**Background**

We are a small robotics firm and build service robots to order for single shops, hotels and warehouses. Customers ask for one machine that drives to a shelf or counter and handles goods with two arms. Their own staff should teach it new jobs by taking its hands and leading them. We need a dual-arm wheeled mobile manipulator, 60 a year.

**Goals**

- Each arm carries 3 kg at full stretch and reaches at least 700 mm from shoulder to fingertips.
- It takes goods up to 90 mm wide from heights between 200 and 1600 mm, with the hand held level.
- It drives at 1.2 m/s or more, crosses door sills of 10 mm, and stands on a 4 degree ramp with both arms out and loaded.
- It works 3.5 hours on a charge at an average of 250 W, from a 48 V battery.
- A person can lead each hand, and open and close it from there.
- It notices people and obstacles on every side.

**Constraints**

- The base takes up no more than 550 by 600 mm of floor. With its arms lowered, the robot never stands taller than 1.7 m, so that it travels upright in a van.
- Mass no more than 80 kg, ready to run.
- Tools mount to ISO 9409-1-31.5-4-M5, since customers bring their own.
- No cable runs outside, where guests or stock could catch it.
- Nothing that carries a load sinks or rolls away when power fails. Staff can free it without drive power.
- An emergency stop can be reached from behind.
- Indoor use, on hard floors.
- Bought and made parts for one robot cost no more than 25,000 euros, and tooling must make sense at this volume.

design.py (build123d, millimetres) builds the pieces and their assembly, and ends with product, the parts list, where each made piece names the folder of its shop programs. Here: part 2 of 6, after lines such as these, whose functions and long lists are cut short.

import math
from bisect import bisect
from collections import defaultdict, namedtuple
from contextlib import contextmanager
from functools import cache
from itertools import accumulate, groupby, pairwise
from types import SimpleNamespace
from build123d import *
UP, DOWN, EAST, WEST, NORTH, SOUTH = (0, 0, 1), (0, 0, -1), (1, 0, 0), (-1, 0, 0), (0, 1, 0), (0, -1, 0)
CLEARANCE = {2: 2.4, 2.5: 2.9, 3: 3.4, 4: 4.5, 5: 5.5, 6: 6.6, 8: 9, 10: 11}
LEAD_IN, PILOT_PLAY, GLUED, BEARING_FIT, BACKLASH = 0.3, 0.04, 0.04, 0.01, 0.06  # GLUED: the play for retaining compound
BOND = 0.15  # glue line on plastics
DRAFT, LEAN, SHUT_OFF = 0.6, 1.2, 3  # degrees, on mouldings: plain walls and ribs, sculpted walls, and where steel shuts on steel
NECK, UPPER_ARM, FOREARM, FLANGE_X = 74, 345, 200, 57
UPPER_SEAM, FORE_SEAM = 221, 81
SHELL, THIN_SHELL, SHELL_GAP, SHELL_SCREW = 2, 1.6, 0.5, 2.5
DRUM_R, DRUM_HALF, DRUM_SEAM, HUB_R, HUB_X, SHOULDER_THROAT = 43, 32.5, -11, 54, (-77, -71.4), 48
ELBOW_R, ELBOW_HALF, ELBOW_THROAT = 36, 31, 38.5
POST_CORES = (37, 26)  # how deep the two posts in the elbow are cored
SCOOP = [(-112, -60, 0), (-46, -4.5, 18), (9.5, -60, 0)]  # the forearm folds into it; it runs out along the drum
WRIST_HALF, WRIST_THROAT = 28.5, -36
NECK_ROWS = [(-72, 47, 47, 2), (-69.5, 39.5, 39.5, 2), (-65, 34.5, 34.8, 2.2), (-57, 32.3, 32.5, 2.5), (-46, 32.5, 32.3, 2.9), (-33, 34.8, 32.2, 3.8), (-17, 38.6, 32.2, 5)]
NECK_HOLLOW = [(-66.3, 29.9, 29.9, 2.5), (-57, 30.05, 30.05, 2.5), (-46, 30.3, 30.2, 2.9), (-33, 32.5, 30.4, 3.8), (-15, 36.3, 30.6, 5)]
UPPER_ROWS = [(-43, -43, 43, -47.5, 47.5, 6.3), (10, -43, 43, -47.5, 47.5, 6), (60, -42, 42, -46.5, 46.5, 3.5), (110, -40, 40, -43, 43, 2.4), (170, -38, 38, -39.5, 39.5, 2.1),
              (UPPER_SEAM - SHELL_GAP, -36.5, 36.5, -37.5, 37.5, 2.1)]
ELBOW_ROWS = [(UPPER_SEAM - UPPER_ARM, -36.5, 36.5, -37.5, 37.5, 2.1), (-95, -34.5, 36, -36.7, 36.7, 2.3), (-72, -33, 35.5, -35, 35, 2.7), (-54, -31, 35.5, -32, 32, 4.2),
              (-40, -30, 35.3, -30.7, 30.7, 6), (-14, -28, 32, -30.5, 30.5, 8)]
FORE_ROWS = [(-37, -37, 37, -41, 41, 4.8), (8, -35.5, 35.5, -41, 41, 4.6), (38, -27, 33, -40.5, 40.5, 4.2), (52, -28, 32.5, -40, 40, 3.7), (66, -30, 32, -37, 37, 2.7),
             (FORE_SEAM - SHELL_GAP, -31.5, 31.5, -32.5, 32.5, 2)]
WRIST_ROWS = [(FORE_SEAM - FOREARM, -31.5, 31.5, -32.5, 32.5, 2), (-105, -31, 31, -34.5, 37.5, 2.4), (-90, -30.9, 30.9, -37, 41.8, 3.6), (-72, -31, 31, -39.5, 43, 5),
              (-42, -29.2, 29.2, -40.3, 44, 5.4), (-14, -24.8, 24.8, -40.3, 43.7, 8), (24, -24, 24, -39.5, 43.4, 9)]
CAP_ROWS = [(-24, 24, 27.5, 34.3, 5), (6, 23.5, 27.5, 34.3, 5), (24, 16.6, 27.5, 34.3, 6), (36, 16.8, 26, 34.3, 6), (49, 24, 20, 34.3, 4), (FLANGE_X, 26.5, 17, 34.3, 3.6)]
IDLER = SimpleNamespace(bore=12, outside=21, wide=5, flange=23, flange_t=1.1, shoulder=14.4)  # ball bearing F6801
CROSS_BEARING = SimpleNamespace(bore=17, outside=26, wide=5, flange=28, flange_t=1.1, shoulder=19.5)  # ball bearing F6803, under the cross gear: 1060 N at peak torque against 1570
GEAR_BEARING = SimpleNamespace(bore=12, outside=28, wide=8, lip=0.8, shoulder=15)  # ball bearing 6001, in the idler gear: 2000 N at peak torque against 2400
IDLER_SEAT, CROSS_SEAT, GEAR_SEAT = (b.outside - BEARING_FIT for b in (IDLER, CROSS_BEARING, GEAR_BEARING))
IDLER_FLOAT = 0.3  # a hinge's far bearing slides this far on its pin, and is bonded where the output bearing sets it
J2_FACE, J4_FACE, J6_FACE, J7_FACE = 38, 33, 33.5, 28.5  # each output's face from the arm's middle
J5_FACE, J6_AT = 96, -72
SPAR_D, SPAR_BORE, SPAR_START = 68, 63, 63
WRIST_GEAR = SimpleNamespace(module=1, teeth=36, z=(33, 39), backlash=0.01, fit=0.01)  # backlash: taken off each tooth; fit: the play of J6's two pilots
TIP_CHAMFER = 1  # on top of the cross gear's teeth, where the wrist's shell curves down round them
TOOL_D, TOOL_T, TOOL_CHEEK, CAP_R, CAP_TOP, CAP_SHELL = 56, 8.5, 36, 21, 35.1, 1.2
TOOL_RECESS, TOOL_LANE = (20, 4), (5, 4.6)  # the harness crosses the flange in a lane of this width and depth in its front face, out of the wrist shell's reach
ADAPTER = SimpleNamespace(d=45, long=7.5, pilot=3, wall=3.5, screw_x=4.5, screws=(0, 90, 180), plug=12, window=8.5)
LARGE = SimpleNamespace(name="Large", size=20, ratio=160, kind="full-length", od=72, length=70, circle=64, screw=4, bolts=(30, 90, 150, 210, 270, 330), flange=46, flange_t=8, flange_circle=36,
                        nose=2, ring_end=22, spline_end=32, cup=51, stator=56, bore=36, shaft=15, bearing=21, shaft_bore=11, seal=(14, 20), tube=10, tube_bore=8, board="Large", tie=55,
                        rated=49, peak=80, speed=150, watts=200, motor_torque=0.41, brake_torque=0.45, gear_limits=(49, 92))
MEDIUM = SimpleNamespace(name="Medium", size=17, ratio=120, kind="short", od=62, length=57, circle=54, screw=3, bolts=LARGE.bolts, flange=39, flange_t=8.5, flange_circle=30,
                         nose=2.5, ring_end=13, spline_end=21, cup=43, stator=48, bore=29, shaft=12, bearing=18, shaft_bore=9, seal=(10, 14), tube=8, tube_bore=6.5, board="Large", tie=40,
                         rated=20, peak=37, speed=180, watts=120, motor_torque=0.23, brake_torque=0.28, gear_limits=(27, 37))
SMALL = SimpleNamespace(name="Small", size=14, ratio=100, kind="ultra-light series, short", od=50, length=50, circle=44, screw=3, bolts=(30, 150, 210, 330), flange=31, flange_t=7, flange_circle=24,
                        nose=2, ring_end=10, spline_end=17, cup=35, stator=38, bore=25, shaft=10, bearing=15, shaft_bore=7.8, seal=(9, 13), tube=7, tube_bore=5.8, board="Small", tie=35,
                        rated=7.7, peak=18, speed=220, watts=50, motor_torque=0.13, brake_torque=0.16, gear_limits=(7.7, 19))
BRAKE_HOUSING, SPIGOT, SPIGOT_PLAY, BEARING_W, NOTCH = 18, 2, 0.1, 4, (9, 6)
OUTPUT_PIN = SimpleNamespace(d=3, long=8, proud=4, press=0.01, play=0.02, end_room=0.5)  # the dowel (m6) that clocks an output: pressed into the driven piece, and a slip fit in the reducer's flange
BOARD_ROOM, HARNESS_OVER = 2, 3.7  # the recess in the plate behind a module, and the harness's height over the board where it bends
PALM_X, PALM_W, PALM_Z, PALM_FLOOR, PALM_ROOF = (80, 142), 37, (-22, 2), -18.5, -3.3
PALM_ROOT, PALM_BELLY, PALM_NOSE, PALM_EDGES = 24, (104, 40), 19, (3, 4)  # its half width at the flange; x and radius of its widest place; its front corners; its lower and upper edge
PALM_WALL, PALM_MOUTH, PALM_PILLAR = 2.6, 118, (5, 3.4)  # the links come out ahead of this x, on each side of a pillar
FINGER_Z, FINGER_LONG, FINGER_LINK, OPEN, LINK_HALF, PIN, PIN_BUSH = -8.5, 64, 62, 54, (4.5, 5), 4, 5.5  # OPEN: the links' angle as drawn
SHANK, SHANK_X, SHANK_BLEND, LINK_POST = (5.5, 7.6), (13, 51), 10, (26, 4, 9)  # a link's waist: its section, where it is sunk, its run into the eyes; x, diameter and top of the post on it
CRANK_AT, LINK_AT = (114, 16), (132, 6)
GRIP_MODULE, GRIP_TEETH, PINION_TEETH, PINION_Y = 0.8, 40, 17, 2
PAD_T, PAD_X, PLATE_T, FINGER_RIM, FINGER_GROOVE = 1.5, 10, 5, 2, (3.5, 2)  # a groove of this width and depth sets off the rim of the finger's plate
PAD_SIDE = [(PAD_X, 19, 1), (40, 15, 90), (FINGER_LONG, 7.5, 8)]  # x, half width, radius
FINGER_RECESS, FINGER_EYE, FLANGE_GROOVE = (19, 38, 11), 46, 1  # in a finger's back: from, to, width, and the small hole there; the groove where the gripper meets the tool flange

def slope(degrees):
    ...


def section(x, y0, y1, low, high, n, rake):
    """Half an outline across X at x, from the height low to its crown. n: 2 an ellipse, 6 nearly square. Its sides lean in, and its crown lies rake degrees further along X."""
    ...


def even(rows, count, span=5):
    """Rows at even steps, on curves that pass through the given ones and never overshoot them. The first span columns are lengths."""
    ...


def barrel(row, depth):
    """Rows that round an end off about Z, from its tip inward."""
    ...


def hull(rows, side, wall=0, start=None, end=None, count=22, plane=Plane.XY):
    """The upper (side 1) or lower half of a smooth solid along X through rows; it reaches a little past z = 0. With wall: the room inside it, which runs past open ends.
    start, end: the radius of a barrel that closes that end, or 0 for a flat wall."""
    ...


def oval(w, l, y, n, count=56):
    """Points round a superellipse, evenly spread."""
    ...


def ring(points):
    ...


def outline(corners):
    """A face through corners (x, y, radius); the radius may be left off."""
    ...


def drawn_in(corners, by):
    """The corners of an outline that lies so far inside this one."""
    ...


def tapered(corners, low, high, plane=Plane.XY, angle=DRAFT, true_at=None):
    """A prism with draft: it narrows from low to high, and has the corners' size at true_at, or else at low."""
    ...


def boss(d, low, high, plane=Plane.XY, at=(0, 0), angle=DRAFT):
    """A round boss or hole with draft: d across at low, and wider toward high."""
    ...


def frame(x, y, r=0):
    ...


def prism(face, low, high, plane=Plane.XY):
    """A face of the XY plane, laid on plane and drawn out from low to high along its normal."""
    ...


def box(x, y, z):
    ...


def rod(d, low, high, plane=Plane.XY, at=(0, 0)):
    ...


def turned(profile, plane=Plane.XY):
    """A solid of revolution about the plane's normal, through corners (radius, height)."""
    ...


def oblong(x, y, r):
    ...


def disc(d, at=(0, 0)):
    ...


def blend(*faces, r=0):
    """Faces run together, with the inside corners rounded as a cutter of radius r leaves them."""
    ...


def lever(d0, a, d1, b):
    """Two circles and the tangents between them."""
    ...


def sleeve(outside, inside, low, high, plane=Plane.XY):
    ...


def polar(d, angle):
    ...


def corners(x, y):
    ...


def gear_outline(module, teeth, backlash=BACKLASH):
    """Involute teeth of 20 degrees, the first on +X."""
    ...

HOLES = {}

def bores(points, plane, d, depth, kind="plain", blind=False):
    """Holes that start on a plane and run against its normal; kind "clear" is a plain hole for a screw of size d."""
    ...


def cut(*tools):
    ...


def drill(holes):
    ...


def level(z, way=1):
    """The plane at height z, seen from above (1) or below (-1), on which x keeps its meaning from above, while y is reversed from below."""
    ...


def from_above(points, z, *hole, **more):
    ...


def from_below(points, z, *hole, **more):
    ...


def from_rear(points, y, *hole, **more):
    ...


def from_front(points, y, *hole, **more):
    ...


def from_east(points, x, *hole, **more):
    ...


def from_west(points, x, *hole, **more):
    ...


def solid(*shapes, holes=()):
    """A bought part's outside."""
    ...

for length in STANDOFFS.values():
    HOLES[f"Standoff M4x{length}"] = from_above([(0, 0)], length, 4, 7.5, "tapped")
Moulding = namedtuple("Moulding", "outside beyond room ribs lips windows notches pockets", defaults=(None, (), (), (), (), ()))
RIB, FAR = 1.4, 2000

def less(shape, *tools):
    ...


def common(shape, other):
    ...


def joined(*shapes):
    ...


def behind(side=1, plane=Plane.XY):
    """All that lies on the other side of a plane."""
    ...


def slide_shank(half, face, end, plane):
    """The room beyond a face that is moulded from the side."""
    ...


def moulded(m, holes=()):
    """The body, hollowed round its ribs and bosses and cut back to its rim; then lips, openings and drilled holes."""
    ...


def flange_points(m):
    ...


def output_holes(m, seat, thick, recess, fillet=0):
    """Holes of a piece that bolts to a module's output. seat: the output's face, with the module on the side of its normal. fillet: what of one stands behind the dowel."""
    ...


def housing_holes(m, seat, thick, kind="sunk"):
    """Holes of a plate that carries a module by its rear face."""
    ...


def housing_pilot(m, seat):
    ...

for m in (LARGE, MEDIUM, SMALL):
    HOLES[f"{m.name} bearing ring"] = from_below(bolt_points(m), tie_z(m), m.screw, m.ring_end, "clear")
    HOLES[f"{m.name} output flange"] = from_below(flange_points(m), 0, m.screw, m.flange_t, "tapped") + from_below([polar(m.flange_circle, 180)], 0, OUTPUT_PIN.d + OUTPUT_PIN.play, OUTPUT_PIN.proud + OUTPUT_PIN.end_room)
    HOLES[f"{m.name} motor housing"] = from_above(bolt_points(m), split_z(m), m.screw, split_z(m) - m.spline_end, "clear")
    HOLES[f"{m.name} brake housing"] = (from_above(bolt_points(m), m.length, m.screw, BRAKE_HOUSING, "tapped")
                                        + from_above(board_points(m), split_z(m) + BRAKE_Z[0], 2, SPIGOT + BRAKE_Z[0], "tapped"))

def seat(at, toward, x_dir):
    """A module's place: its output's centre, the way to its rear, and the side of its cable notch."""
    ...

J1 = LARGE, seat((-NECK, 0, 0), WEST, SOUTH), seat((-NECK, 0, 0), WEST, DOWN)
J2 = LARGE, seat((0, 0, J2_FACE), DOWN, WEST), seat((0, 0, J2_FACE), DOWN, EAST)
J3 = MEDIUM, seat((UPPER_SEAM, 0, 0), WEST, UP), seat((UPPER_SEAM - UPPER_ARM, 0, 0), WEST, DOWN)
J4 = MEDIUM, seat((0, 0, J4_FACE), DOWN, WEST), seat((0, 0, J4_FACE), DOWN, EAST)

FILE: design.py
J5 = SMALL, seat((J5_FACE, 0, 0), WEST, UP), seat((J5_FACE - FOREARM, 0, 0), WEST, DOWN)
J6 = SMALL, seat((J6_AT, 0, J6_FACE), DOWN, WEST), seat((J6_AT, 0, J6_FACE), DOWN, EAST)
J7 = SMALL, seat((0, J7_FACE, 0), SOUTH, DOWN), seat((0, J7_FACE, 0), SOUTH, EAST)
PLATE, RECESS, CHEEK_T, CORNER = 5, 1, 4.5, 5.5  # plate behind a module; depth of an output's pilot; idler cheek; a cutter's corner
CHEEKS = {"Shoulder": J2_FACE - RECESS, "Elbow": J4_FACE - RECESS, "Tool": J7_FACE - RECESS}  # inner faces of each fork: on the output's side,
FAR_CHEEKS = CHEEKS | {"Shoulder": 38.8}  # and on the other
FOOT_D, SHOULDER_FOOT = {"Shoulder": 59, "Elbow": 62, "Wrist": 53}, 8
TAILS = {"Shoulder": (17, (SHOULDER_THROAT, SPAR_START)), "Elbow": (13, (41, 52))}  # half width of the cheeks at the fork's base; the base from and to
IDLER_SCREWS = {"Shoulder": (4, [(55.5, -5.5), (55.5, 5.5)]), "Elbow": (3, [(48.2, -4.5), (48.2, 4.5)])}
IDLER_PINS = {"Shoulder": (3, [(55.5, -13.5), (55.5, 13.5)]), "Elbow": (2, [(44, -10), (44, 10)])}
SPAR_SCREWS = [Plane((SPAR_START + 5, *polar(SPAR_D, a)), z_dir=(0, *polar(2, a))) for a in range(0, 360, 60)]
SPAR_END, FORK_LEAD = UPPER_SEAM - MEDIUM.length, 58
PILLAR_X, PILLAR_Y, PILLAR_SCREWS, PILLAR_PINS = (-52, -39.5), (16.5, 25), [(-48.2, -20.5), (-48.2, 20.5)], [(-42.5, -20.5), (-42.5, 20.5)]
TOOL_BACK, TOOL_BAR = FLANGE_X - TOOL_T, 12
TOOL_SCREWS, TOOL_PINS = ([(FLANGE_X - TOOL_T / 2, s * z) for s in (-1, 1)] for z in (4, 9.5))
FLANGE_BOLTS, FLANGE_PIN = [polar(31.5, a) for a in (45, 135, 225, 315)], [polar(31.5, 270)]  # ISO 9409-1-31.5-4-M5
CROSS_D, CROSS_PAD, CROSS_PINS = 54, WRIST_HALF - IDLER.flange_t, [polar(11.5, a) for a in (45, 135, 225, 315)]
WRIST_GEAR_T, J6_SEAT, J6_RING = WRIST_GEAR.z[1] - WRIST_GEAR.z[0], SMALL.od + WRIST_GEAR.fit, 53
ELBOW_RIB, SIDE_WALL, SIDE_WALL_HALF = (19.5, 24), (23.5, 26.5), 16.5
CUP_PLAY, SHOULDER_CUP, ELBOW_CUP, ELBOW_FLANGE = 0.5, 80, 67.2, (20, 25)  # each hinge's module stands in a cup of its bracket, so that no plate is bent alone
# The shoulder shell's two hooks drop into holes in the walls of J2's cup. x and size of the holes; a hook's size, its flat tip, its ramp in degrees, and how far it lifts the shell's end going on
HOOK = SimpleNamespace(x=-7, hole=5, d=4.6, land=1, ramp=25, lift=1.5)
CUP_FLOOR, CUP_STEP = LARGE.od + 3.6, (1, 2.5)  # the floor of J2's cup, and the width and depth of a step round its rim, where the upper arm's shell turns past

# A shell's screw: where it meets the frame, the way out, how far out its head lies, and its length. The heads are flush and painted
Fixing = namedtuple("Fixing", "at out stand length")
FIXINGS = {"Upper arm": lambda s: [Fixing((x, 0, s * SPAR_D / 2), (0, 0, s), length - 2.5, length) for x, length in ((96, 12), (154, 8))],
           "Elbow": lambda s: [Fixing((x, ELBOW_RIB[1], 10), NORTH, stand, 20) for x, stand in ((-100, 10.2), (-52, 11.3))] * (s > 0),
           "Forearm": lambda s: [Fixing((30, y, s * (CHEEKS["Elbow"] + CHEEK_T)), (0, 0, s), 3.7, 8) for y in (-8.5, 8.5)],
           "Wrist": lambda s: [Fixing((sum(PILLAR_X) / 2, k * PILLAR_Y[1], 8 * s), (0, k, 0), 4.8, 8) for k in (-1, 1)]}


def frame_holes(link, depth, kind="tapped", blind=False, sides=(1, -1)):
    return [b for s in sides for f in FIXINGS[link](s) for b in bores([(0, 0)], Plane(f.at, z_dir=f.out), SHELL_SCREW, depth, kind, blind)]


def shell_holes(link, side):
    return [b for f in FIXINGS[link](side) for b in bores([(0, 0)], Plane(f.at, z_dir=f.out).offset(f.stand), SHELL_SCREW, f.stand + 1, "sunk")]


HOLES["Shoulder bracket"] = (output_holes(LARGE, J1[2], SHOULDER_FOOT, RECESS) + housing_holes(LARGE, J2[1], PLATE) + from_west([(0, 0)], -NECK, 20, SHOULDER_FOOT, "seat")
                             + from_east([(s * LARGE.flange_circle / 2, 0) for s in (1, -1)], SHOULDER_FOOT - NECK + CORNER, 10.9, CORNER, "pointed", True)
                             + [b for side, s in ((from_rear, 1), (from_front, -1)) for b in side([(HOOK.x, 0)], s * SHOULDER_CUP / 2, HOOK.hole, 6)])
HOLES["Elbow bracket"] = (frame_holes("Elbow", ELBOW_RIB[1] - ELBOW_RIB[0], "clear") + output_holes(MEDIUM, J3[2], PLATE, RECESS, 0.5) + housing_holes(MEDIUM, J4[1], CHEEK_T) + from_west([(0, 0)], UPPER_SEAM - UPPER_ARM, 16, PLATE, "seat")
                          + from_east([polar(MEDIUM.flange_circle, a) for a in (60, 300)], UPPER_SEAM - UPPER_ARM + PLATE + CORNER, 8.7, CORNER, "pointed", True))
HOLES["Shoulder fork"] = (output_holes(LARGE, J2[2], 5.5, RECESS) + from_below(IDLER_SCREWS["Shoulder"][1], -FAR_CHEEKS["Shoulder"], 4, 8, "tapped", True)
                          + [b for p in SPAR_SCREWS for b in bores([(0, 0)], p.offset((SPAR_BORE - SPAR_D) / 2), 3, 7.2, "tapped")] + from_above([(FORK_LEAD, 0)], J2_FACE + 5.5, 8, 20))
HOLES["Spar"] = [b for p in SPAR_SCREWS for b in bores([(0, 0)], p, 3, 3.2, "sunk")] + housing_holes(MEDIUM, J3[1], CHEEK_T) + frame_holes("Upper arm", (SPAR_D - SPAR_BORE) / 2 + 0.1)
HOLES["Elbow fork"] = (output_holes(MEDIUM, J4[2], PLATE, RECESS) + housing_holes(SMALL, J5[1], PLATE) + from_below(IDLER_SCREWS["Elbow"][1], -CHEEKS["Elbow"], 3, 6.6, "tapped")
                       + frame_holes("Forearm", CHEEK_T, sides=[1]))
for name, (d, points) in IDLER_SCREWS.items():
    pin, pins = IDLER_PINS[name]
    HOLES[f"{name} idler cheek"] = from_below(points, 0, d, CHEEK_T, "sunk") + from_above([(0, 0)], CHEEK_T, IDLER_SEAT, CHEEK_T, "seat") + from_above(pins, CHEEK_T, pin, CHEEK_T, "reamed")
    HOLES[f"{name} fork"] += from_below(pins, -FAR_CHEEKS[name], pin, 4.5, "reamed", True)
HOLES["Elbow idler cheek"] += from_below([f.at[:2] for f in FIXINGS["Forearm"](-1)], 0, SHELL_SCREW, CHEEK_T, "tapped")
HOLES["Wrist fork"] = (output_holes(SMALL, J5[2], PLATE, RECESS) + housing_holes(SMALL, J6[1], PLATE, "clear") + from_above(PILLAR_SCREWS, WRIST_HALF, 3, 7, "tapped", True)
                       + from_above(PILLAR_PINS, WRIST_HALF, 3, 7, "reamed", True) + from_above([(0, 0)], -WRIST_HALF, IDLER_SEAT, CHEEK_T, "seat")
                       + from_west([(0, 0)], J5_FACE - FOREARM, 14, PLATE, "seat") + frame_holes("Wrist", 6, blind=True)
                       + from_east([(s * SMALL.flange_circle / 2, 0) for s in (1, -1)], J5_FACE - FOREARM + PLATE + CORNER, 8.7, CORNER, "pointed", True))
HOLES["Wrist cheek"] = (from_above(PILLAR_SCREWS, 4, 3, 4, "sunk") + from_above(PILLAR_PINS, 4, 3, 4, "reamed") + from_below([(0, 0)], 0, CROSS_SEAT, 4, "seat")
                        + from_below([(J6_AT, 0)], 0, J6_SEAT, 4, "seat"))
HOLES["Wrist cross"] = (housing_holes(SMALL, J7[1], CHEEK_T) + from_below([(0, 0)], -WRIST_HALF - 4, 8, 8) + from_above([(0, 0)], WRIST_GEAR.z[0], 3, 8, "tapped")
                        + from_above(CROSS_PINS, WRIST_GEAR.z[0], 3, 5.5, "reamed", True))
HOLES["Tool fork"] = (output_holes(SMALL, J7[2], 4, RECESS) + from_east(FLANGE_BOLTS, FLANGE_X, 5, TOOL_T, "tapped") + from_east(FLANGE_PIN, FLANGE_X, 5, TOOL_T, "reamed")
                      + from_east([(0, 0)], FLANGE_X, *TOOL_RECESS, "seat", True) + from_front(TOOL_SCREWS, -CHEEKS["Tool"], 3, 7, "tapped", True)
                      + from_front(TOOL_PINS, -CHEEKS["Tool"], 2, 4.5, "reamed", True))
HOLES["Tool idler cheek"] = from_below(TOOL_SCREWS, 0, 3, PLATE, "sunk") + from_above([(0, 0)], PLATE, IDLER_SEAT, PLATE, "seat") + from_above(TOOL_PINS, PLATE, 2, PLATE, "reamed")
# The drive gear is hard, so its dowel's hole is ground to H6, for a light press with retaining compound
HOLES["Drive gear"] = from_above(flange_points(SMALL), WRIST_GEAR_T, 3, WRIST_GEAR_T - 0.5, "sunk") + from_below([polar(SMALL.flange_circle, 180)], 0.5, OUTPUT_PIN.d, WRIST_GEAR_T - 0.5, "reamed")
HOLES["Cross gear"] = from_above([(0, 0)], WRIST_GEAR_T, 3, WRIST_GEAR_T, "sunk") + from_above(CROSS_PINS, WRIST_GEAR_T, 3, WRIST_GEAR_T, "reamed")


def trunnion(root, shoulder, end, plane=Plane.XY, bearing=IDLER, fit=BEARING_FIT):
    """The pin for a ball bearing, standing on a plane: a shoulder for the inner ring, then the journal."""
    r = (bearing.bore + fit) / 2
    return turned([(0, root), (bearing.shoulder / 2, root), (bearing.shoulder / 2, shoulder), (r, shoulder), (r, end - LEAD_IN), (r - LEAD_IN, end), (0, end)], plane)


def idler_pin(root, cheek, plane=level(0, -1)):
    """For a hinge's far bearing, which takes no load along the axis."""
    ring = cheek - IDLER.flange_t
    return trunnion(root, ring - IDLER_FLOAT, ring + IDLER.wide, plane, fit=-GLUED)


def board_room(m, place):
    return rod(m.stator - 4, m.length - 1, m.length + BOARD_ROOM, place)


def cup_room(m, place):
    """For a module in its cup: free above, and a pilot fit at the floor."""
    return [rod(m.od + CUP_PLAY, -10, m.length - 4, place), rod(m.od + SPIGOT_PLAY, m.length - 4, m.length, place)]

def make_shoulder_bracket():
    """From J1's output to a cup round J2: a floor and two deep walls. Between the walls a driver reaches J1's screws."""
    rear, x0, x1, r, floor, top = J2_FACE - LARGE.length, -NECK - RECESS, SHOULDER_FOOT - NECK, FOOT_D["Shoulder"] / 2, -21.2, 22
    cup = disc(SHOULDER_CUP)
    with BuildPart() as part:
        add([rod(CUP_FLOOR - 2 * CUP_STEP[0], rear - PLATE, rear), rod(CUP_FLOOR, rear - PLATE + CUP_STEP[1], -29)])
        add(prism(cup, -29, top))
        add(prism(blend(blend(cup, oblong((x1, 0), (-12, 12), 0), r=CORNER), oblong((x1 - 1, x1), (-15.5, 15.5), 0), r=3.3), -25, floor))
        add(prism(blend(cup, oblong((x1, 0), (-SIDE_WALL[1], SIDE_WALL[1]), 0), r=CORNER), -SIDE_WALL_HALF, SIDE_WALL_HALF))
        add(rod(2 * r, x0, x1, Plane.YZ))
        cut(*cup_room(LARGE, J2[1]), prism(oblong((x1, 0), (-SIDE_WALL[0], SIDE_WALL[0]), CORNER), floor, r), box((0, 50), (-50, 50), (floor, r)))
        add(idler_pin(PLATE - rear, FAR_CHEEKS["Shoulder"]))
        cut(board_room(LARGE, J2[1]), prism(oblong((-55, -16), (-4.5, 4.5), 4.5), rear, 0))
        drill(HOLES["Shoulder bracket"])
    return part.part


def make_elbow_bracket():
    """From J3's output to two rings round J4: a channel, open toward the inside of the elbow."""
    rear, x0, x1, r = J4_FACE - MEDIUM.length, UPPER_SEAM - UPPER_ARM - RECESS, UPPER_SEAM - UPPER_ARM + PLATE, FOOT_D["Elbow"] / 2
    inner, outer = ELBOW_FLANGE
    with BuildPart() as part:
        add(rod(MEDIUM.od + 3, rear - CHEEK_T, -outer))
        add(prism(blend(disc(MEDIUM.od + 3), oblong((-46, 0), (2, ELBOW_RIB[0]), 3), r=CORNER), rear - CHEEK_T + 1, -outer))
        add(prism(blend(disc(ELBOW_CUP), oblong((x1, 0), (-4.5, ELBOW_RIB[1]), 0), r=CORNER), -outer, outer))
        add(rod(2 * r, x0, x1, Plane.YZ))
        cut(rod(MEDIUM.od + SPIGOT_PLAY, rear, r), prism(oblong((x1, 50), (-inner, inner), CORNER), -ELBOW_RIB[0], 50, Plane.XZ))
        add(idler_pin(CHEEK_T - rear, CHEEKS["Elbow"]))
        cut(board_room(MEDIUM, J4[1]), prism(oblong((-44, -22), (rear, 0), CORNER), -3, 50, Plane.XZ))
        drill(HOLES["Elbow bracket"])
    return part.part


def cheek_outline(name, d):
    half, (_, end) = TAILS[name]
    return blend(disc(d), oblong((0, end), (-half, half), 0), r=CORNER * (d / 2 > half + 2))


def harness_slot(end, low, high):
    return prism(blend(disc(16), oblong((0, end), (-3.5, 3.5), 3.5)), low, high)


def make_shoulder_fork():
    """The cheek on J2's output, and the base with a spigot for the spar."""
    z, far, (half, (x0, x1)), r = CHEEKS["Shoulder"], FAR_CHEEKS["Shoulder"], TAILS["Shoulder"], (SPAR_BORE - PILOT_PLAY) / 2
    with BuildPart() as part:
        add(prism(cheek_outline("Shoulder", 51), z, J2_FACE + 5.5))
        add(box((x0, x1), (-half, half), (-far, z)))
        add(prism(blend(disc(SPAR_D), oblong((-half, half), (-far, z), 0), r=CORNER), x0 + 5, x1, Plane.YZ))
        add(turned([(0, x1), (r, x1), (r, x1 + 10 - LEAD_IN), (r - LEAD_IN, x1 + 10), (0, x1 + 10)], Plane.YZ))
        cut(rod(48, x0 + 6, x1 + 10, Plane.YZ), harness_slot(61, z, 50))
        drill(HOLES["Shoulder fork"])
    return part.part


def make_elbow_fork():
    """The cheek on J4's output, and the plate that carries J5."""
    z, (half, (x0, x1)), face = CHEEKS["Elbow"], TAILS["Elbow"], J5_FACE - SMALL.length
    plate = blend(disc(SMALL.od + 1) & oblong((-21, 30), (-40, 40), 0), oblong((-half, half), (-z, z), 0), r=CORNER)
    with BuildPart() as part:
        add(prism(cheek_outline("Elbow", 43), z, z + CHEEK_T))
        add(rod(43, z, J4_FACE + PLATE))
        add(prism(plate, x0, face, Plane.YZ))
        add([box((face, x1), (-half, half), zs) for zs in ((25.4, z), (-z, -25.4))])
        add(housing_pilot(SMALL, J5[1]))
        cut(board_room(SMALL, J5[1]), harness_slot(x1 + 4, 24, 50), box((face, face + 1), (-3.5, 3.5), (0, 24)))
        drill(HOLES["Elbow fork"])
    return part.part


def make_idler_cheek(name):
    half, (_, end) = TAILS[name]
    with BuildPart() as part:
        add(prism(oblong((-half - 2, end + 0.5), (-half, half), 3) if name == "Shoulder" else blend(disc(29), oblong((0, end + 0.5), (-half, half), 2), r=CORNER), 0, CHEEK_T))
        drill(HOLES[f"{name} idler cheek"])
    return part.part


def spar_profile():
    """The outside from the shoulder to J3, and the inside back again; heights run along the arm."""
    c, r, bore, pilot = LEAD_IN, SPAR_D / 2, SPAR_BORE / 2, (MEDIUM.stator - PILOT_PLAY) / 2
    return ([(r - c, SPAR_START), (r, SPAR_START + c), (r, SPAR_END - c), (r - c, SPAR_END), (pilot, SPAR_END), (pilot, SPAR_END + 1 - c), (pilot - c, SPAR_END + 1)],
            [(21, SPAR_END + 1), (21, SPAR_END - CHEEK_T), (bore, SPAR_END - CHEEK_T), (bore, SPAR_START + c), (bore + c, SPAR_START)])


def make_spar():
    with BuildPart() as part:
        add(turned(sum(spar_profile(), []), Plane.YZ))
        drill(HOLES["Spar"])
    return part.part


def wrist_cheek_outline(half=PILLAR_Y[1]):
    return outline([(PILLAR_X[0], -half, 2), (PILLAR_X[1] + 2, -half, 2), (17, -14, 15), (17, 14, 15), (PILLAR_X[1] + 2, half, 2), (PILLAR_X[0], half, 2)])


def make_wrist_fork():
    """From J5's output: the plate that carries J6 between two walls, two pillars, and the lower cheek."""
    rear, x0, x1 = J6_FACE - SMALL.length, J5_FACE - FOREARM - RECESS, J5_FACE - FOREARM + PLATE
    half = [(x1, -20, 0), (x1 + 6.5, -20, 0), (x1 + 6.5, -22.5, 0), (-82, -27.8, 20), (-62, -27.8, 20), (PILLAR_X[0] - 1, -PILLAR_Y[1], CORNER), (PILLAR_X[1], -PILLAR_Y[1], 0)]
    with BuildPart() as part:
        add(prism(outline(half + [(x, -y, r) for x, y, r in half[::-1]]), rear - PLATE, 12))
        add(box(PILLAR_X, (-PILLAR_Y[1], PILLAR_Y[1]), (-WRIST_HALF, WRIST_HALF)))
        cut(rod(SMALL.od + CUP_PLAY, -10, SMALL.length, J6[1]), prism(oblong((x1, 0), (-PILLAR_Y[0], PILLAR_Y[0]), CORNER), rear, 40))
        add(rod(FOOT_D["Wrist"], x0, x1, Plane.YZ))
        add(prism(wrist_cheek_outline(PILLAR_Y[1] - 4), -WRIST_HALF - CHEEK_T, -WRIST_HALF))
        cut(rod(SMALL.od + 3.5, -40, rear - PLATE, at=(J6_AT, 0)) & box((J6_AT, 0), (-30, 30), (-40, 0)))
        cut(rod(26, rear - PLATE, 0, at=(J6_AT, 0)), prism(oblong((-3.5, 3.5), (rear + 0.5, 0), 3.5), x0, x1, Plane.YZ))
        drill(HOLES["Wrist fork"])
    return part.part


def make_wrist_cheek():
    """The upper cheek: a ring round J6's output bearing, the idler gear's pin and the cross's bearing seat. Its underside is z = 0."""
    z = WRIST_GEAR.z[0] + GEAR_BEARING.lip - WRIST_HALF
    with BuildPart() as part:
        add(prism(blend(wrist_cheek_outline(), oblong((J6_AT, PILLAR_X[1]), (-PILLAR_Y[1], PILLAR_Y[1]), 0), disc(J6_RING, (J6_AT, 0)), r=8), 0, 4))
        add(trunnion(4, z, z + GEAR_BEARING.wide, Plane((J6_AT / 2, 0, 0)), GEAR_BEARING))
        drill(HOLES["Wrist cheek"])
    return part.part


def make_wrist_cross():
    """A cup for J7, with the trunnions of J6."""
    y0, y1, z = J7_FACE - SMALL.length - CHEEK_T, J7_FACE - SMALL.nose - 1, WRIST_GEAR.z
    half = [(CROSS_D / 2, 10, 26), (12.5, CROSS_D / 2, 3), (-12.5, CROSS_D / 2, 3), (-CROSS_D / 2, 10, 26)]
    with BuildPart() as part:
        add(prism(outline(half + [(-x, -z, r) for x, z, r in half]), -y1, -y0, Plane.XZ))
        add([trunnion(20, CROSS_PAD, z[0], bearing=CROSS_BEARING), trunnion(20, CROSS_PAD, CROSS_PAD + IDLER.wide, level(0, -1)), idler_pin(20, CHEEKS["Tool"], Plane.XZ)])
        cut(rod(SMALL.od + 0.1, -y1, SMALL.length - J7_FACE, Plane.XZ))
        cut(board_room(SMALL, J7[1]), prism(oblong((0, SMALL.od / 2), (-CORNER, CORNER), CORNER), SMALL.length, SMALL.length + BOARD_ROOM, J7[1]))  # the harness turns in over the board's rim here
        drill(HOLES["Wrist cross"])
    return part.part


def tool_cheek_outline():
    return blend(disc(TOOL_CHEEK), oblong((0, FLANGE_X), (-TOOL_BAR, TOOL_BAR), 0), r=8)


def make_tool_fork():
    """The cheek on J7's output, and the tool flange. The harness lies in the cheek's slot, and turns through a notch into the flange's lane."""
    y, half = CHEEKS["Tool"], TOOL_LANE[0] / 2
    with BuildPart() as part:
        add(prism(tool_cheek_outline(), -y - PLATE, -y, Plane.XZ))
        add(prism(disc(2 * math.hypot(y, TOOL_BAR)) & oblong((-y, y), (-40, 40), 0), TOOL_BACK, FLANGE_X, Plane.YZ))
        cut(prism(blend(disc(14), oblong((0, FLANGE_X), (-half, half), 0)), -50, -y, Plane.XZ))
        cut(prism(oblong((y - 5, 50), (-half, half), half), TOOL_BACK - 1, FLANGE_X, Plane.YZ))
        cut(prism(oblong((0, 50), (-half, half), half), FLANGE_X - TOOL_LANE[1], FLANGE_X, Plane.YZ))
        drill(HOLES["Tool fork"])
    return part.part


def make_tool_idler_cheek():
    with BuildPart() as part:
        add(prism(tool_cheek_outline() & oblong((-FAR, FAR), (1 - TOOL_CHEEK / 2, TOOL_CHEEK / 2 - 1), 0), 0, PLATE))  # two flats for the jaws
        drill(HOLES["Tool idler cheek"])
    return part.part


def make_cable_bush(d, length):
    return solid(sleeve(d - 0.1, d - 1.6, 0, length))


def wrist_gear_profile(name):
    """The blank's outside from below, and its inside from above. The idler's lip lies under its bearing, so that it cannot lift out of mesh."""
    t, r, pilot, seat, lip = WRIST_GEAR_T, WRIST_GEAR.module * (WRIST_GEAR.teeth / 2 + 1), (SMALL.flange + WRIST_GEAR.fit) / 2, GEAR_SEAT / 2, GEAR_BEARING.lip
    hub = [(seat + 2.5, t), (seat + 2.5, t + 1.5)] * (name == "Idler gear")
    inside = {"Drive gear": [(6, t), (6, 0.5), (pilot, 0.5), (pilot, 0)], "Cross gear": [], "Idler gear": [(seat, t + 1.5), (seat, lip), (seat - 1.5, lip), (seat - 1.5, 0)]}[name]
    rim = [(r, t - TIP_CHAMFER), (r - TIP_CHAMFER, t)] if name == "Cross gear" else [(r, t)]
    return [(r, 0), *rim, *hub], inside


def make_wrist_gear(name):
    outside, inside = wrist_gear_profile(name)
    with BuildPart() as part:
        add(prism(gear_outline(WRIST_GEAR.module, WRIST_GEAR.teeth, WRIST_GEAR.backlash), 0, WRIST_GEAR_T))
        if name == "Idler gear":
            add(rod(2 * outside[-1][0], WRIST_GEAR_T, outside[-1][1]))
        if name == "Cross gear":
            r, t = outside[-1]
            cut(turned([(r, t), (r + 2 * TIP_CHAMFER, t), (r + 2 * TIP_CHAMFER, t - 2 * TIP_CHAMFER)]))
        if inside:
            cut(turned([(0, inside[0][1]), *inside, (0, 0)]))
        drill(HOLES.get(name, []))
    return part.part


# ======== Arm shells: two moulded halves to a link, screwed to its frame. The elbow's part across Y, and slide out from between the forearm's cheeks.
# The others part across Z; their side 1 lies toward the output of the link's hinge. The seam between the halves shows

ACROSS = Plane((0, 0, 0), x_dir=EAST, z_dir=NORTH)
for side, half in ((1, "outer"), (-1, "inner")):
    HOLES[f"Wrist {half} shell"] = shell_holes("Wrist", side)


def wedge(half, side, plane=Plane.XY):
    """Two faces across Y that lean in from the parting."""
    return tapered(frame((-200, 200), (-half, half)), -2 * side, 60 * side, plane, true_at=0)


def saddle(d, x, side, plane=Plane.XY):
    """A rib that sits on a round part of diameter d."""
    return less(tapered(frame((x - RIB / 2, x + RIB / 2), (-60, 60)), 60 * side, -2 * side, plane, true_at=8 * side), rod(d, x - 2, x + 2, Plane.YZ))


def screw_bosses(link, side):
    return [boss(6.4, 0, f.stand + 3, Plane(f.at, z_dir=f.out)) for f in FIXINGS[link](side)]


def countersinks(link, side):
    head, r = 1.12 * SHELL_SCREW, CLEARANCE[SHELL_SCREW] / 2
    return [turned([(0, -1), (r, -1), (r, f.stand + r - head), (head, f.stand), (head + 0.1, f.stand + 4), (0, f.stand + 4)], Plane(f.at, z_dir=f.out)) for f in FIXINGS[link](side)]


def shoulder_drum():
    """J2's barrel, with bevelled rims."""
    r = DRUM_R - DRUM_HALF * slope(DRAFT)
    rim = [(r, DRUM_HALF - 0.8), (r - 0.8, DRUM_HALF), (0, DRUM_HALF)]
    return turned([(DRUM_R, 0), *rim, *((r, -z) for r, z in rim[::-1])])


def neck(rows, lean=0):
    return Solid.make_loft([ring([(x, y * (1 - slope(lean) * abs(z) / wide), z) for z, y in oval(high, wide, 0, n, 40)]) for x, wide, high, n in even(rows, 18, 3)])


def hub_body():
    """The disc that turns with J1 in front of the panel, the waisted neck and the whole drum, whose front the hollows take away."""
    x0, x1 = HUB_X
    return joined(turned([(0, x0 - 1), (HUB_R, x0 - 1), (HUB_R, x1 - 2.2), (HUB_R - 1.2, x1 - 1), (30, x1 + 3.4), (0, x1 + 3.4)], Plane.YZ), neck(NECK_ROWS, LEAN), shoulder_drum())


def drum_front(gap=0):
    """All that lies ahead of the drum's seam, which leans back toward the middle."""
    x, lean = DRUM_SEAM + gap, 40 * slope(DRAFT)
    return prism(outline([(x, 0), (x + lean, -40), (100, -40), (100, 40), (x + lean, 40)]), -50, 50, Plane.XZ)


def hub_hollows():
    """From the front, the drum and the neck; from the rear, the disc, and a sleeve that sits on the bracket's foot."""
    (x0, x1), bore, end = HUB_X, (FOOT_D["Shoulder"] + BOND) / 2, NECK_HOLLOW[0][0]
    front = joined(neck(NECK_HOLLOW), rod(2 * (DRUM_R - SHELL), -DRUM_HALF, DRUM_HALF), drum_front())
    rear = turned([(0, end), (bore, end), (bore + 0.1, -NECK), (bore + RIB, -NECK), (bore + RIB + 0.1, end - 2), (bore + 4.5, end - 2), (bore + 8, x1),
                   (HUB_R - SHELL - 0.1, x1 - 2.9), (HUB_R - SHELL, x0), (0, x0)], Plane.YZ)
    return [(front, EAST), (joined(rear, slide_shank(HUB_R + 1.2, x0, -150, Plane.YZ)), WEST)]


def make_shoulder_hub():
    with BuildPart() as part:
        add(hub_body())
        for hollow, _ in hub_hollows():
            cut(hollow)
    return part.part


def shell_hook(side):
    """A round peg, square toward the front and ramped toward the rear."""
    tip = SHOULDER_CUP / 2 - HOOK.lift
    peg = rod(HOOK.d, tip, DRUM_R - SHELL, Plane((HOOK.x, 0, 0), z_dir=(0, side, 0)))
    return peg.split(Plane((HOOK.x + HOOK.d / 2 - HOOK.land, side * tip, 0), z_dir=(slope(HOOK.ramp), side, 0)), Keep.TOP)


def make_shoulder_shell():
    """The front of the drum. Two beads rest on the bracket's cup, two hooks snap into its walls, and two ribs stop it on J2's housing. It comes off when one end is lifted by its rim."""
    r, rim = DRUM_R - SHELL - 0.2, DRUM_HALF + 1
    with BuildPart() as part:
        add(common(Rot(Z=180) * shoulder_drum(), drum_front(0.1)))
        cut(turned([(0, -rim), (r + rim * slope(DRAFT), -rim), (r, 0), (r + rim * slope(DRAFT), rim), (0, rim)]))
        for s, z in corners(1, 18):
            add([boss(2.4, 0, z, at=polar(SHOULDER_CUP + 2.4, s * 99), angle=-DRAFT), tapered(frame((LARGE.od / 2 + 0.05, r + 1), (-RIB / 2, RIB / 2)), 0, z, Plane(Rot(Z=s * 45)))])
        add([shell_hook(s) for s in (1, -1)])
    return part.part


def throat(x, gap, y, bevel, side, grow=0):
    """The gap of a fork, with a round lip on each side; with grow, the wall behind it."""
    lip = [(x, y, 12), (x + bevel[0], y + bevel[1], 0), (x + bevel[0], 70, 0), (-70, 70, 0)]
    return tapered(drawn_in(lip + [(u, -v, r) for u, v, r in lip[::-1]], -grow), -2 * side, (gap + 20 * bool(grow)) * side, angle=-DRAFT if grow else DRAFT, true_at=0 if grow else gap * side)


def upper_moulding(side):
    body = lambda wall=0: hull(UPPER_ROWS, side, wall, start=DRUM_R, count=28)
    gap = lambda grow=0: throat(SHOULDER_THROAT, DRUM_HALF + 1, 33.4, (18, 12.5), side, grow)
    lips = less(gap(SHELL - 0.2), wedge(TAILS["Shoulder"][0] + 1, side), tapered(frame((-90, SHOULDER_THROAT - 0.1), (-90, 90)), -3 * side, 60 * side, true_at=(DRUM_HALF + 1) * side))
    saddles = [saddle(SPAR_D + 0.1, f.at[0] + 7, side) for f in FIXINGS["Upper arm"](side)]
    return Moulding(body(), behind(side), body(SHELL), [lips, *saddles, *screw_bosses("Upper arm", side)], windows=countersinks("Upper arm", side), notches=[gap()])


def make_upper_shell(side):
    return moulded(upper_moulding(side))


def elbow_inserts():
    """The outer half's screws pass through the bracket's rib into posts of the inner half."""
    return [Plane((f.at[0], ELBOW_RIB[0], f.at[2]), z_dir=NORTH) for f in FIXINGS["Elbow"](1)]


def elbow_moulding(side):
    def body(wall=0):
        arm = hull([(x, -z1, -z0, y0, y1, n) for x, y0, y1, z0, z1, n in ELBOW_ROWS], side, wall, end=0, plane=ACROSS)
        drum = common(rod(2 * (ELBOW_R - wall), -50, 50, Plane(Rot(Z=-90 * side))), wedge(ELBOW_HALF - wall, side, ACROSS))
        return joined(less(arm, prism(outline(drawn_in(SCOOP, -wall)), -50, 50)), drum)
    posts = elbow_inserts() * (side < 0)
    ribs = [saddle(FOOT_D["Elbow"] + 0.4, ELBOW_ROWS[0][0] + 3, side, ACROSS), *screw_bosses("Elbow", side), *(boss(5.6, 0, -60, place) for place in posts)]
    holes = [turned([(0, 1), (1.75, 1), (1.75, -6), (1.4, -deep), (0, -deep)], place) for place, deep in zip(posts, POST_CORES)]  # for the inserts
    return Moulding(body(), behind(side, ACROSS), body(SHELL), [less(rib, *holes) for rib in ribs], [less(boss(5.6, 0, -ELBOW_RIB[0], place), *holes) for place in posts],
                    countersinks("Elbow", side), [rod(MEDIUM.od + 2, -50, 50)])


def make_elbow_shell(side):
    return moulded(elbow_moulding(side))

def forearm_moulding(side):
    body = lambda wall=0: hull(FORE_ROWS, side, wall, start=-FORE_ROWS[0][0])
    return Moulding(body(), behind(side), body(SHELL), [saddle(SMALL.od + 0.2, 70, side), *screw_bosses("Forearm", side)],
                    windows=countersinks("Forearm", side), notches=[throat(ELBOW_THROAT, ELBOW_HALF + 0.8, 20, (9, 16), side)])


def make_forearm_shell(side):
    return moulded(forearm_moulding(side))


def wrist_moulding(side):
    """Two pads bear on the fork's pillars; a third keeps the idler gear's bearing on its pin."""
    body = lambda wall=0: hull(WRIST_ROWS, side, wall, end=WRIST_ROWS[-1][0], count=26)
    pads = [tapered(frame((f.at[0] - 3.5, f.at[0] + 3.5), sorted((f.at[1], 2 * f.at[1]))), 60 * side, 3 * side, true_at=WRIST_HALF * side + 2) for f in FIXINGS["Wrist"](side)]
    keeper = [rod(GEAR_BEARING.shoulder, WRIST_GEAR.z[0] + GEAR_BEARING.lip + GEAR_BEARING.wide + 0.2, 60, at=(J6_AT / 2, 0))] * (side > 0)
    gap = outline([(WRIST_THROAT - 0.6, -2 * side), (WRIST_THROAT, WRIST_HALF * side, 12), (60, WRIST_HALF * side), (60, -2 * side)])
    return Moulding(body(), behind(side), body(THIN_SHELL), [saddle(FOOT_D["Wrist"] + 0.4, J5_FACE - FOREARM + 2, side), *pads, *keeper], notches=[prism(gap, -60, 60, Plane.XZ)])


def make_wrist_shell(side):
    return moulded(wrist_moulding(side), shell_holes("Wrist", side))


def wrist_cap_walls():
    """Covers one cheek of the tool fork: a round cap over the screws or the bearing, a waist, and a flare that wraps the flange. Z runs out along J7."""
    def body(wall=0):
        (x, half, low, high, n), *rows, last = [(x, half - wall, low - 0.5 - wall, high - wall, n) for x, half, low, high, n in CAP_ROWS]
        tip = [(u, w, low, high, n) for u, _, w, *_ in barrel((x + wall, -half, half, 0, 0, n), half)]
        rows = even([*tip, *rows, (last[0] + 2 * wall, *last[1:])], 24, 4)
        return Solid.make_loft([section(u, -w, w, low, high, n, -2 * DRAFT * u / FLANGE_X) for u, w, low, high, n in rows])
    rim = [(x, low, 10 * (x > 10 and x < FLANGE_X)) for x, _, low, *_ in CAP_ROWS[1:]]
    beyond = prism(outline([(-FAR, rim[0][1]), *rim[:-1], (FLANGE_X + 4, rim[-1][1] - 1), (FAR, rim[-1][1] - 1), (FAR, -FAR), (-FAR, -FAR)]), -FAR, FAR, Plane.XZ)
    cap = turned([(0, CAP_TOP), (CAP_R - 4.2, CAP_TOP), (CAP_R - 3.6, CAP_TOP - 0.5), (CAP_R - 3, CAP_TOP), (CAP_R, CAP_TOP - 1.2), (CAP_R + 0.4, CAP_TOP - 4), (0, CAP_TOP - 4)])
    return Moulding(joined(body(), cap), beyond, body(CAP_SHELL), [sleeve(TOOL_CHEEK + 1, TOOL_CHEEK - 3, CHEEKS["Tool"] + PLATE + 0.05, 40)])


def make_wrist_cap():
    return moulded(wrist_cap_walls())


# ======== Gripper

PINION_AT = (CRANK_AT[0] - math.sqrt((GRIP_MODULE * (GRIP_TEETH + PINION_TEETH) / 2) ** 2 - (CRANK_AT[1] - PINION_Y) ** 2), PINION_Y)
PIVOTS = [(x, s * y) for x, y in (CRANK_AT, LINK_AT) for s in (1, -1)]
KNUCKLE = (CRANK_AT[0] - LINK_AT[0], CRANK_AT[1] - LINK_AT[1])
GEAR_T, PINION_T, GEAR_TURN = 4.9, 4.6, 90 / GRIP_TEETH  # the teeth stand a quarter pitch off the crank, so that one gear serves both fingers
GEAR_Z, LIP_TOP = FINGER_Z - LINK_HALF[1] - GEAR_T, FINGER_Z - LINK_HALF[1] - 0.3
GEAR_PINS, PALM_SCREWS, HANDLE_SCREWS, POST_SCREWS = [(-7.5, 0), (7.5, 0)], [(88, -22), (88, 22)], [(111, -7.5), (111, 7.5)], [(125, -19), (125, 19)]
GRIP_MOTOR = SimpleNamespace(d=22, long=69, brake=(16, 12), pilot=12, shaft=6, flat=2.5, screws=[polar(18, a) for a in (0, 90, 180, 270)])
MOTOR_SCREWS = [(PINION_AT[0] + x, PINION_Y + y) for x, y in GRIP_MOTOR.screws]
PINION_HUB, PINION_BUSHES = 10, {"Floor bush": (PALM_Z[0] + 1, PALM_FLOOR), "Roof bush": (PALM_ROOF, PALM_ROOF + 4)}  # the pinion runs in a bush at each end, and the motor's shaft only turns it
GRIP_DRIVER = (72, 79), (-8, 8), (-114, -88)
ADAPTER_FACE, SOCKET_X = FLANGE_X + ADAPTER.long, (FLANGE_X - TOOL_RECESS[1] + 0.2, FLANGE_X + ADAPTER.long - 0.2)
MOUNT_FACE, NECK_TOP, HEEL_SCREWS, MOTOR_LEAD, CAMERA_LEAD = ADAPTER_FACE + ADAPTER.wall, -15.6, [(75, -3.8), (75, 3.8)], (86.3, -6.9), (123, 0)


def adapter_screws(d, *hole, **more):
    """Holes toward the tool's axis, from that diameter."""
    return [b for a in ADAPTER.screws for b in bores([(0, 0)], Plane((FLANGE_X + ADAPTER.screw_x, *polar(d, a)), z_dir=(0, *polar(2, a))), *hole, **more)]


HOLES["Tool adapter"] = (from_east(FLANGE_BOLTS, ADAPTER_FACE, 5, ADAPTER.long, "sunk") + from_east(FLANGE_PIN, ADAPTER_FACE, 5, ADAPTER.long, "reamed")
                          + from_east([(0, 0)], ADAPTER_FACE, ADAPTER.plug, ADAPTER.long + ADAPTER.pilot, "reamed") + adapter_screws(ADAPTER.d, 3, 8, "tapped", True))
HOLES["Gripper base"] = (from_west([(0, 0)], FLANGE_X, ADAPTER.d + PILOT_PLAY, ADAPTER.long, "seat", True) + from_west(FLANGE_BOLTS, ADAPTER_FACE, ADAPTER.window, ADAPTER.wall)
                         + from_west(FLANGE_PIN, ADAPTER_FACE, 5.05, ADAPTER.wall + 1, "reamed", True) + from_west(FLANGE_PIN, ADAPTER_FACE, 4.9, ADAPTER.wall + 1.6, "run-out", True)
                         + from_west([(0, 0)], ADAPTER_FACE, ADAPTER.plug, ADAPTER.wall, "reamed")
                         + from_above(PIVOTS, PALM_FLOOR, PIN, 3.5, "reamed") + from_below(PALM_SCREWS, PALM_Z[0], 4, 3.5, "sunk") + from_above(HANDLE_SCREWS, PALM_FLOOR, 3, 3.5, "sunk")
                         + from_above(MOTOR_SCREWS, PALM_FLOOR, 2, 3.5, "sunk") + from_above([PINION_AT], PALM_FLOOR, GRIP_MOTOR.pilot, 3.5, "reamed") + from_above([MOTOR_LEAD], PALM_FLOOR, 6, 3.5)
                         + from_above(HEEL_SCREWS, NECK_TOP, 3, NECK_TOP - PALM_Z[0], "sunk") + adapter_screws(TOOL_D, 3, (TOOL_D - ADAPTER.d) / 2, "sunk"))
HOLES["Gripper housing"] = (from_below(PIVOTS, PALM_ROOF, PIN, 5.3, "reamed") + from_below(PALM_SCREWS, PALM_FLOOR, 4, 9, "tapped", True) + from_below(POST_SCREWS, PALM_ROOF, 3, 5.3, "sunk")
                            + from_below([CAMERA_LEAD], PALM_ROOF, 8, 5.3) + from_west([(MOTOR_LEAD[1], -8)], PALM_X[0], 8, 5.5) + from_below([PINION_AT], PALM_ROOF, GRIP_MOTOR.pilot, 4.3, "seat", True))
HOLES["Gripper motor"] = from_above(GRIP_MOTOR.screws, 0, 2, 6, "tapped")
HOLES["Crank"] = from_above([(0, 0), (FINGER_LINK, 0)], LINK_HALF[1], PIN_BUSH, 2 * LINK_HALF[1], "reamed") + from_above(GEAR_PINS, LINK_HALF[1], 2, 2 * LINK_HALF[1], "reamed")
HOLES["Finger link"] = from_above([(0, 0), (FINGER_LINK, 0)], LINK_HALF[1], PIN_BUSH, 15, "reamed")
HOLES["Finger"] = from_above([(0, 0), KNUCKLE], 8.5, PIN, 17, "reamed") + from_above([(13, 3.6)], 8.5, 4, 17) + from_rear([(FINGER_EYE, 0)], PAD_T - LINK_AT[1] + PLATE_T, 4, PLATE_T)
HOLES["Finger gear"] = from_above([polar(2 * GEAR_PINS[1][0], a - GEAR_TURN) for a in (0, 180)], GEAR_T, 2.05, GEAR_T, "reamed") + from_above([(0, 0)], GEAR_T, PIN + 0.05, GEAR_T, "reamed")


def palm_outline(inset=0):
    """It swells from the flange to a round nose. It is drawn from behind the flange's face, where its edges run out."""
    half = [(MOUNT_FACE - 12, PALM_ROOT - 12 * (PALM_W - PALM_ROOT) / (PALM_BELLY[0] - MOUNT_FACE), 0), (PALM_BELLY[0], PALM_W, PALM_BELLY[1]), (PALM_X[1], PALM_W, PALM_NOSE)]
    return outline(drawn_in([(x, -y, r) for x, y, r in half] + half[::-1], inset))


def palm_slice(rear, low, high):
    """What of the palm's body lies ahead of rear, between two heights."""
    with BuildPart() as part:
        add(prism(palm_outline(), *PALM_Z))
        for end, r in zip((0, -1), PALM_EDGES):
            fillet(part.edges().group_by(Axis.Z)[end], r)
        add(box((rear, FAR), (-FAR, FAR), (low, high)), mode=Mode.INTERSECT)
    return part.part


def tool_adapter_profile():
    c, pilot, r, x0 = LEAD_IN, (TOOL_RECESS[0] - PILOT_PLAY) / 2, ADAPTER.d / 2, FLANGE_X - ADAPTER.pilot
    return [(pilot - c, x0), (pilot, x0 + c), (pilot, FLANGE_X), (r, FLANGE_X), (r, ADAPTER_FACE - c), (r - c, ADAPTER_FACE)]


def make_tool_adapter():
    """Fits the ISO flange, and covers its lane; the harness passes a notch in the pilot."""
    profile = tool_adapter_profile()
    with BuildPart() as part:
        add(turned([(0, profile[0][1]), *profile, (0, ADAPTER_FACE)], Plane.YZ))
        cut(prism(oblong((0, 40), (-TOOL_LANE[0] / 2, TOOL_LANE[0] / 2), TOOL_LANE[0] / 2), 0, FLANGE_X, Plane.YZ))
        drill(HOLES["Tool adapter"])
    return part.part


def make_tool_socket():
    """The harness enters from its side."""
    return solid(rod(ADAPTER.plug - GLUED, *SOCKET_X, Plane.YZ) - rod(9.2, SOCKET_X[1] - 2, SOCKET_X[1], Plane.YZ))


def make_tool_plug():
    """Its nose floats, and finds the socket after the dowel has found its hole."""
    return solid(rod(ADAPTER.plug - GLUED, ADAPTER_FACE, MOUNT_FACE, Plane.YZ), rod(9, SOCKET_X[1] - 1.6, ADAPTER_FACE, Plane.YZ))


def make_gripper_base():
    """A cup for the adapter, neck and floor, and a lip that keeps fingers from the gears."""
    r = TOOL_D / 2
    with BuildPart() as part:
        add(turned([(0, FLANGE_X), (r - FLANGE_GROOVE, FLANGE_X), (r - FLANGE_GROOVE, FLANGE_X + FLANGE_GROOVE), (r, FLANGE_X + FLANGE_GROOVE), (r, MOUNT_FACE), (0, MOUNT_FACE)], Plane.YZ))
        add(palm_slice(MOUNT_FACE, PALM_Z[0] - 1, PALM_FLOOR))
        add(prism(blend(oblong((MOUNT_FACE - 1, PALM_X[0] - 0.5), (-9.5, 9.5), 0), oblong((MOUNT_FACE - 1, MOUNT_FACE), (-18, 18), 0), r=CORNER), PALM_FLOOR, NECK_TOP))
        add(less(palm_slice(PALM_MOUTH + 0.2, PALM_FLOOR, LIP_TOP), prism(palm_outline(PALM_WALL), *PALM_Z)))
        drill(HOLES["Gripper base"])
    return part.part


def make_gripper_housing():
    """Roof and walls. Two horns reach back to the flange, and the links come out on each side of a pillar."""
    side, (long, wide) = PALM_W - PALM_WALL, PALM_PILLAR
    half = [(83, 14, 4), (96, 16, 0), (96, 29, 4), (106, side, 12), (PALM_MOUTH, side, 0), (PALM_MOUTH, 45, 0), (150, 45, 0)]
    with BuildPart() as part:
        add(palm_slice(MOUNT_FACE + 0.3, PALM_FLOOR, PALM_Z[1] + 1))
        cut(prism(outline([(x, -y, r) for x, y, r in half] + half[::-1]), PALM_FLOOR, PALM_ROOF), prism(oblong((50, PALM_X[0]), (-16, 16), 3.5), PALM_FLOOR, PALM_Z[1]))
        add(box((PALM_X[1] - long, PALM_X[1]), (-wide / 2, wide / 2), (LIP_TOP + 0.1, PALM_ROOF)))
        drill(HOLES["Gripper housing"])
    return part.part


def make_lead_cover():
    """Lies on the palm's horns, and closes the gap between them over the gripper's lead."""
    low = PALM_Z[1]
    with BuildPart() as part:
        add(prism(oblong((MOUNT_FACE + 0.3, PALM_X[0] + 5), (-19, 19), 3), low, low + 3))
        cut(box((MOUNT_FACE, PALM_X[0]), (-14, 14), (low, low + 1.4)))
    return part.part


def link_bar(hub, root):
    """Two eyes and a waisted shank, which is sunk on both faces. hub: the first eye's diameter; root: the shank's width there."""
    shape = blend(disc(hub), lever(root, (0, 0), SHANK[0], (FINGER_LINK, 0)), disc(2 * LINK_HALF[0], (FINGER_LINK, 0)), r=SHANK_BLEND)
    return less(prism(shape, -LINK_HALF[1], LINK_HALF[1]), *(box(SHANK_X, (-hub, hub), sorted((s * SHANK[1] / 2, s * hub))) for s in (1, -1)))


def make_crank():
    with BuildPart() as part:
        add(link_bar(21, 8.5))
        drill(HOLES["Crank"])
    return part.part


def make_finger_link():
    with BuildPart() as part:
        add(link_bar(2 * LINK_HALF[0], SHANK[0]))
        add(rod(LINK_POST[1], 0, LINK_POST[2], at=(LINK_POST[0], 0)))
        add(rod(7.2, GEAR_Z - FINGER_Z, 0))
        drill(HOLES["Finger link"])
    return part.part


def pad_outline(inset=0):
    """A spoon with a round nose. Drawn in, it runs out past its root."""
    half = [(0, PAD_SIDE[0][1] + 1.3, 0), *PAD_SIDE[1:]] if inset else PAD_SIDE
    return outline(drawn_in([(x, -y, r) for x, y, r in half] + half[::-1], inset))


def make_finger():
    """From its inner pivot: two lugs, a scooped rib and the rimmed plate for the pad."""
    face, (start, end, wide) = PAD_T - LINK_AT[1], FINGER_RECESS
    back = face + PLATE_T
    with BuildPart() as part:
        add(prism(outline([(-5, face, 4), (end + 2, face), (end + 2, back), (end, back, 8), (PAD_X, 9, 20), (KNUCKLE[0] - 18.5, KNUCKLE[1] + 8, 4.3)]), -8.5, 8.5))  # the last radius runs round the crank's pin
        add(prism(pad_outline(), -back, -face, Plane.XZ))
        cut(box((-40, 5), (-20, 20), (-LINK_HALF[1] - 0.1, LINK_HALF[1] + 0.1)))
        cut(prism(oblong((start, FINGER_LONG), (-wide / 2, wide / 2), wide / 2), -20, -back, Plane.XZ))
        cut(prism((pad_outline(FINGER_RIM) - pad_outline(FINGER_RIM + FINGER_GROOVE[0])) & oblong((PAD_X - 1, FAR), (-FAR, FAR), 0), -back, FINGER_GROOVE[1] - back, Plane.XZ))
        drill(HOLES["Finger"])
    return part.part


def make_finger_pad():
    with BuildPart() as part:
        add(prism(pad_outline(), 0, PAD_T))
    return part.part


def make_finger_gear():
    with BuildPart() as part:
        add(prism(gear_outline(GRIP_MODULE, GRIP_TEETH), 0, GEAR_T))
        drill(HOLES["Finger gear"])
    return part.part


def pinion_bore(play=GLUED):
    """For the motor's shaft with its flat."""
    return disc(GRIP_MOTOR.shaft + play) & oblong((-4, GRIP_MOTOR.flat + play / 2), (-4, 4), 0)


def pinion_profile():
    """The blank's outside from below, and its inside from above; its teeth begin at z = 0."""
    c, r, tip, zero = LEAD_IN, (PINION_HUB - 0.04) / 2, GRIP_MODULE * (PINION_TEETH / 2 + 1), PALM_FLOOR + 0.2
    low, high = PINION_BUSHES["Floor bush"][0] + 0.2 - zero, PINION_BUSHES["Roof bush"][1] - 0.2 - zero
    return [(r - c, low), (r, low + c), (r, 0), (tip, 0), (tip, PINION_T), (r, PINION_T), (r, high - c), (r - c, high)], [(GRIP_MOTOR.flat - 0.1, high), (GRIP_MOTOR.flat - 0.1, low)]


def make_pinion():
    outside, inside = pinion_profile()
    with BuildPart() as part:
        add(turned([p for p in outside if p[0] <= PINION_HUB / 2] + inside))
        add(prism(gear_outline(GRIP_MODULE, PINION_TEETH), 0, PINION_T))
        cut(prism(pinion_bore(), outside[0][1], outside[-1][1]))
    return part.part


def make_pinion_bush(name):
    return solid(sleeve(GRIP_MOTOR.pilot + 0.03, PINION_HUB + 0.02, *PINION_BUSHES[name]))


WRIST_EYE = Plane((145.5, 0, 69), x_dir=NORTH, z_dir=(math.cos(math.radians(10)), 0, -math.sin(math.radians(10))))
HANDLE_VENT, LID_SCREWS = (103, -32), [(70, -122), (88, -122)]  # x, z of the small hole in each side, and of the screws that close it
GRIP, POST_SPLIT, POST_TIES = Plane((0, 0, 0), x_dir=DOWN, z_dir=NORTH), Plane((132, 0, 0), x_dir=UP, z_dir=EAST), [(46, -17), (46, 17)]  # where their halves part; z, y of the post's two screws
TRIGGER = Plane((116, 0, -50), x_dir=NORTH, z_dir=(math.cos(math.radians(9)), 0, -math.sin(math.radians(9))))


def insert_holes(points, z, way):
    """Holes for brass inserts, and the seat that they open into."""
    return joined(box((60, 150), (-35, 35), sorted((z, z - 60 * way))), *(rod(4, *sorted((z, z + 7 * way)), at=p) for p in points)), (0, 0, -way)


def tie_bosses(points, plane, side, d):
    """The ribs, windows and notches for tapping screws of size d, which come from side -1 and hold two halves together."""
    each = lambda across, low, high: [boss(across, low, high, plane, p) for p in points]
    return (each(2 * d, -2, 50), [], each(0.76 * d, 1.6 * d, -1)) if side > 0 else (each(2 * d + 3.4, 2, -50), each(2 * d + 0.4, -SHELL, -50) + each(d + 0.3, 1, -4), [])
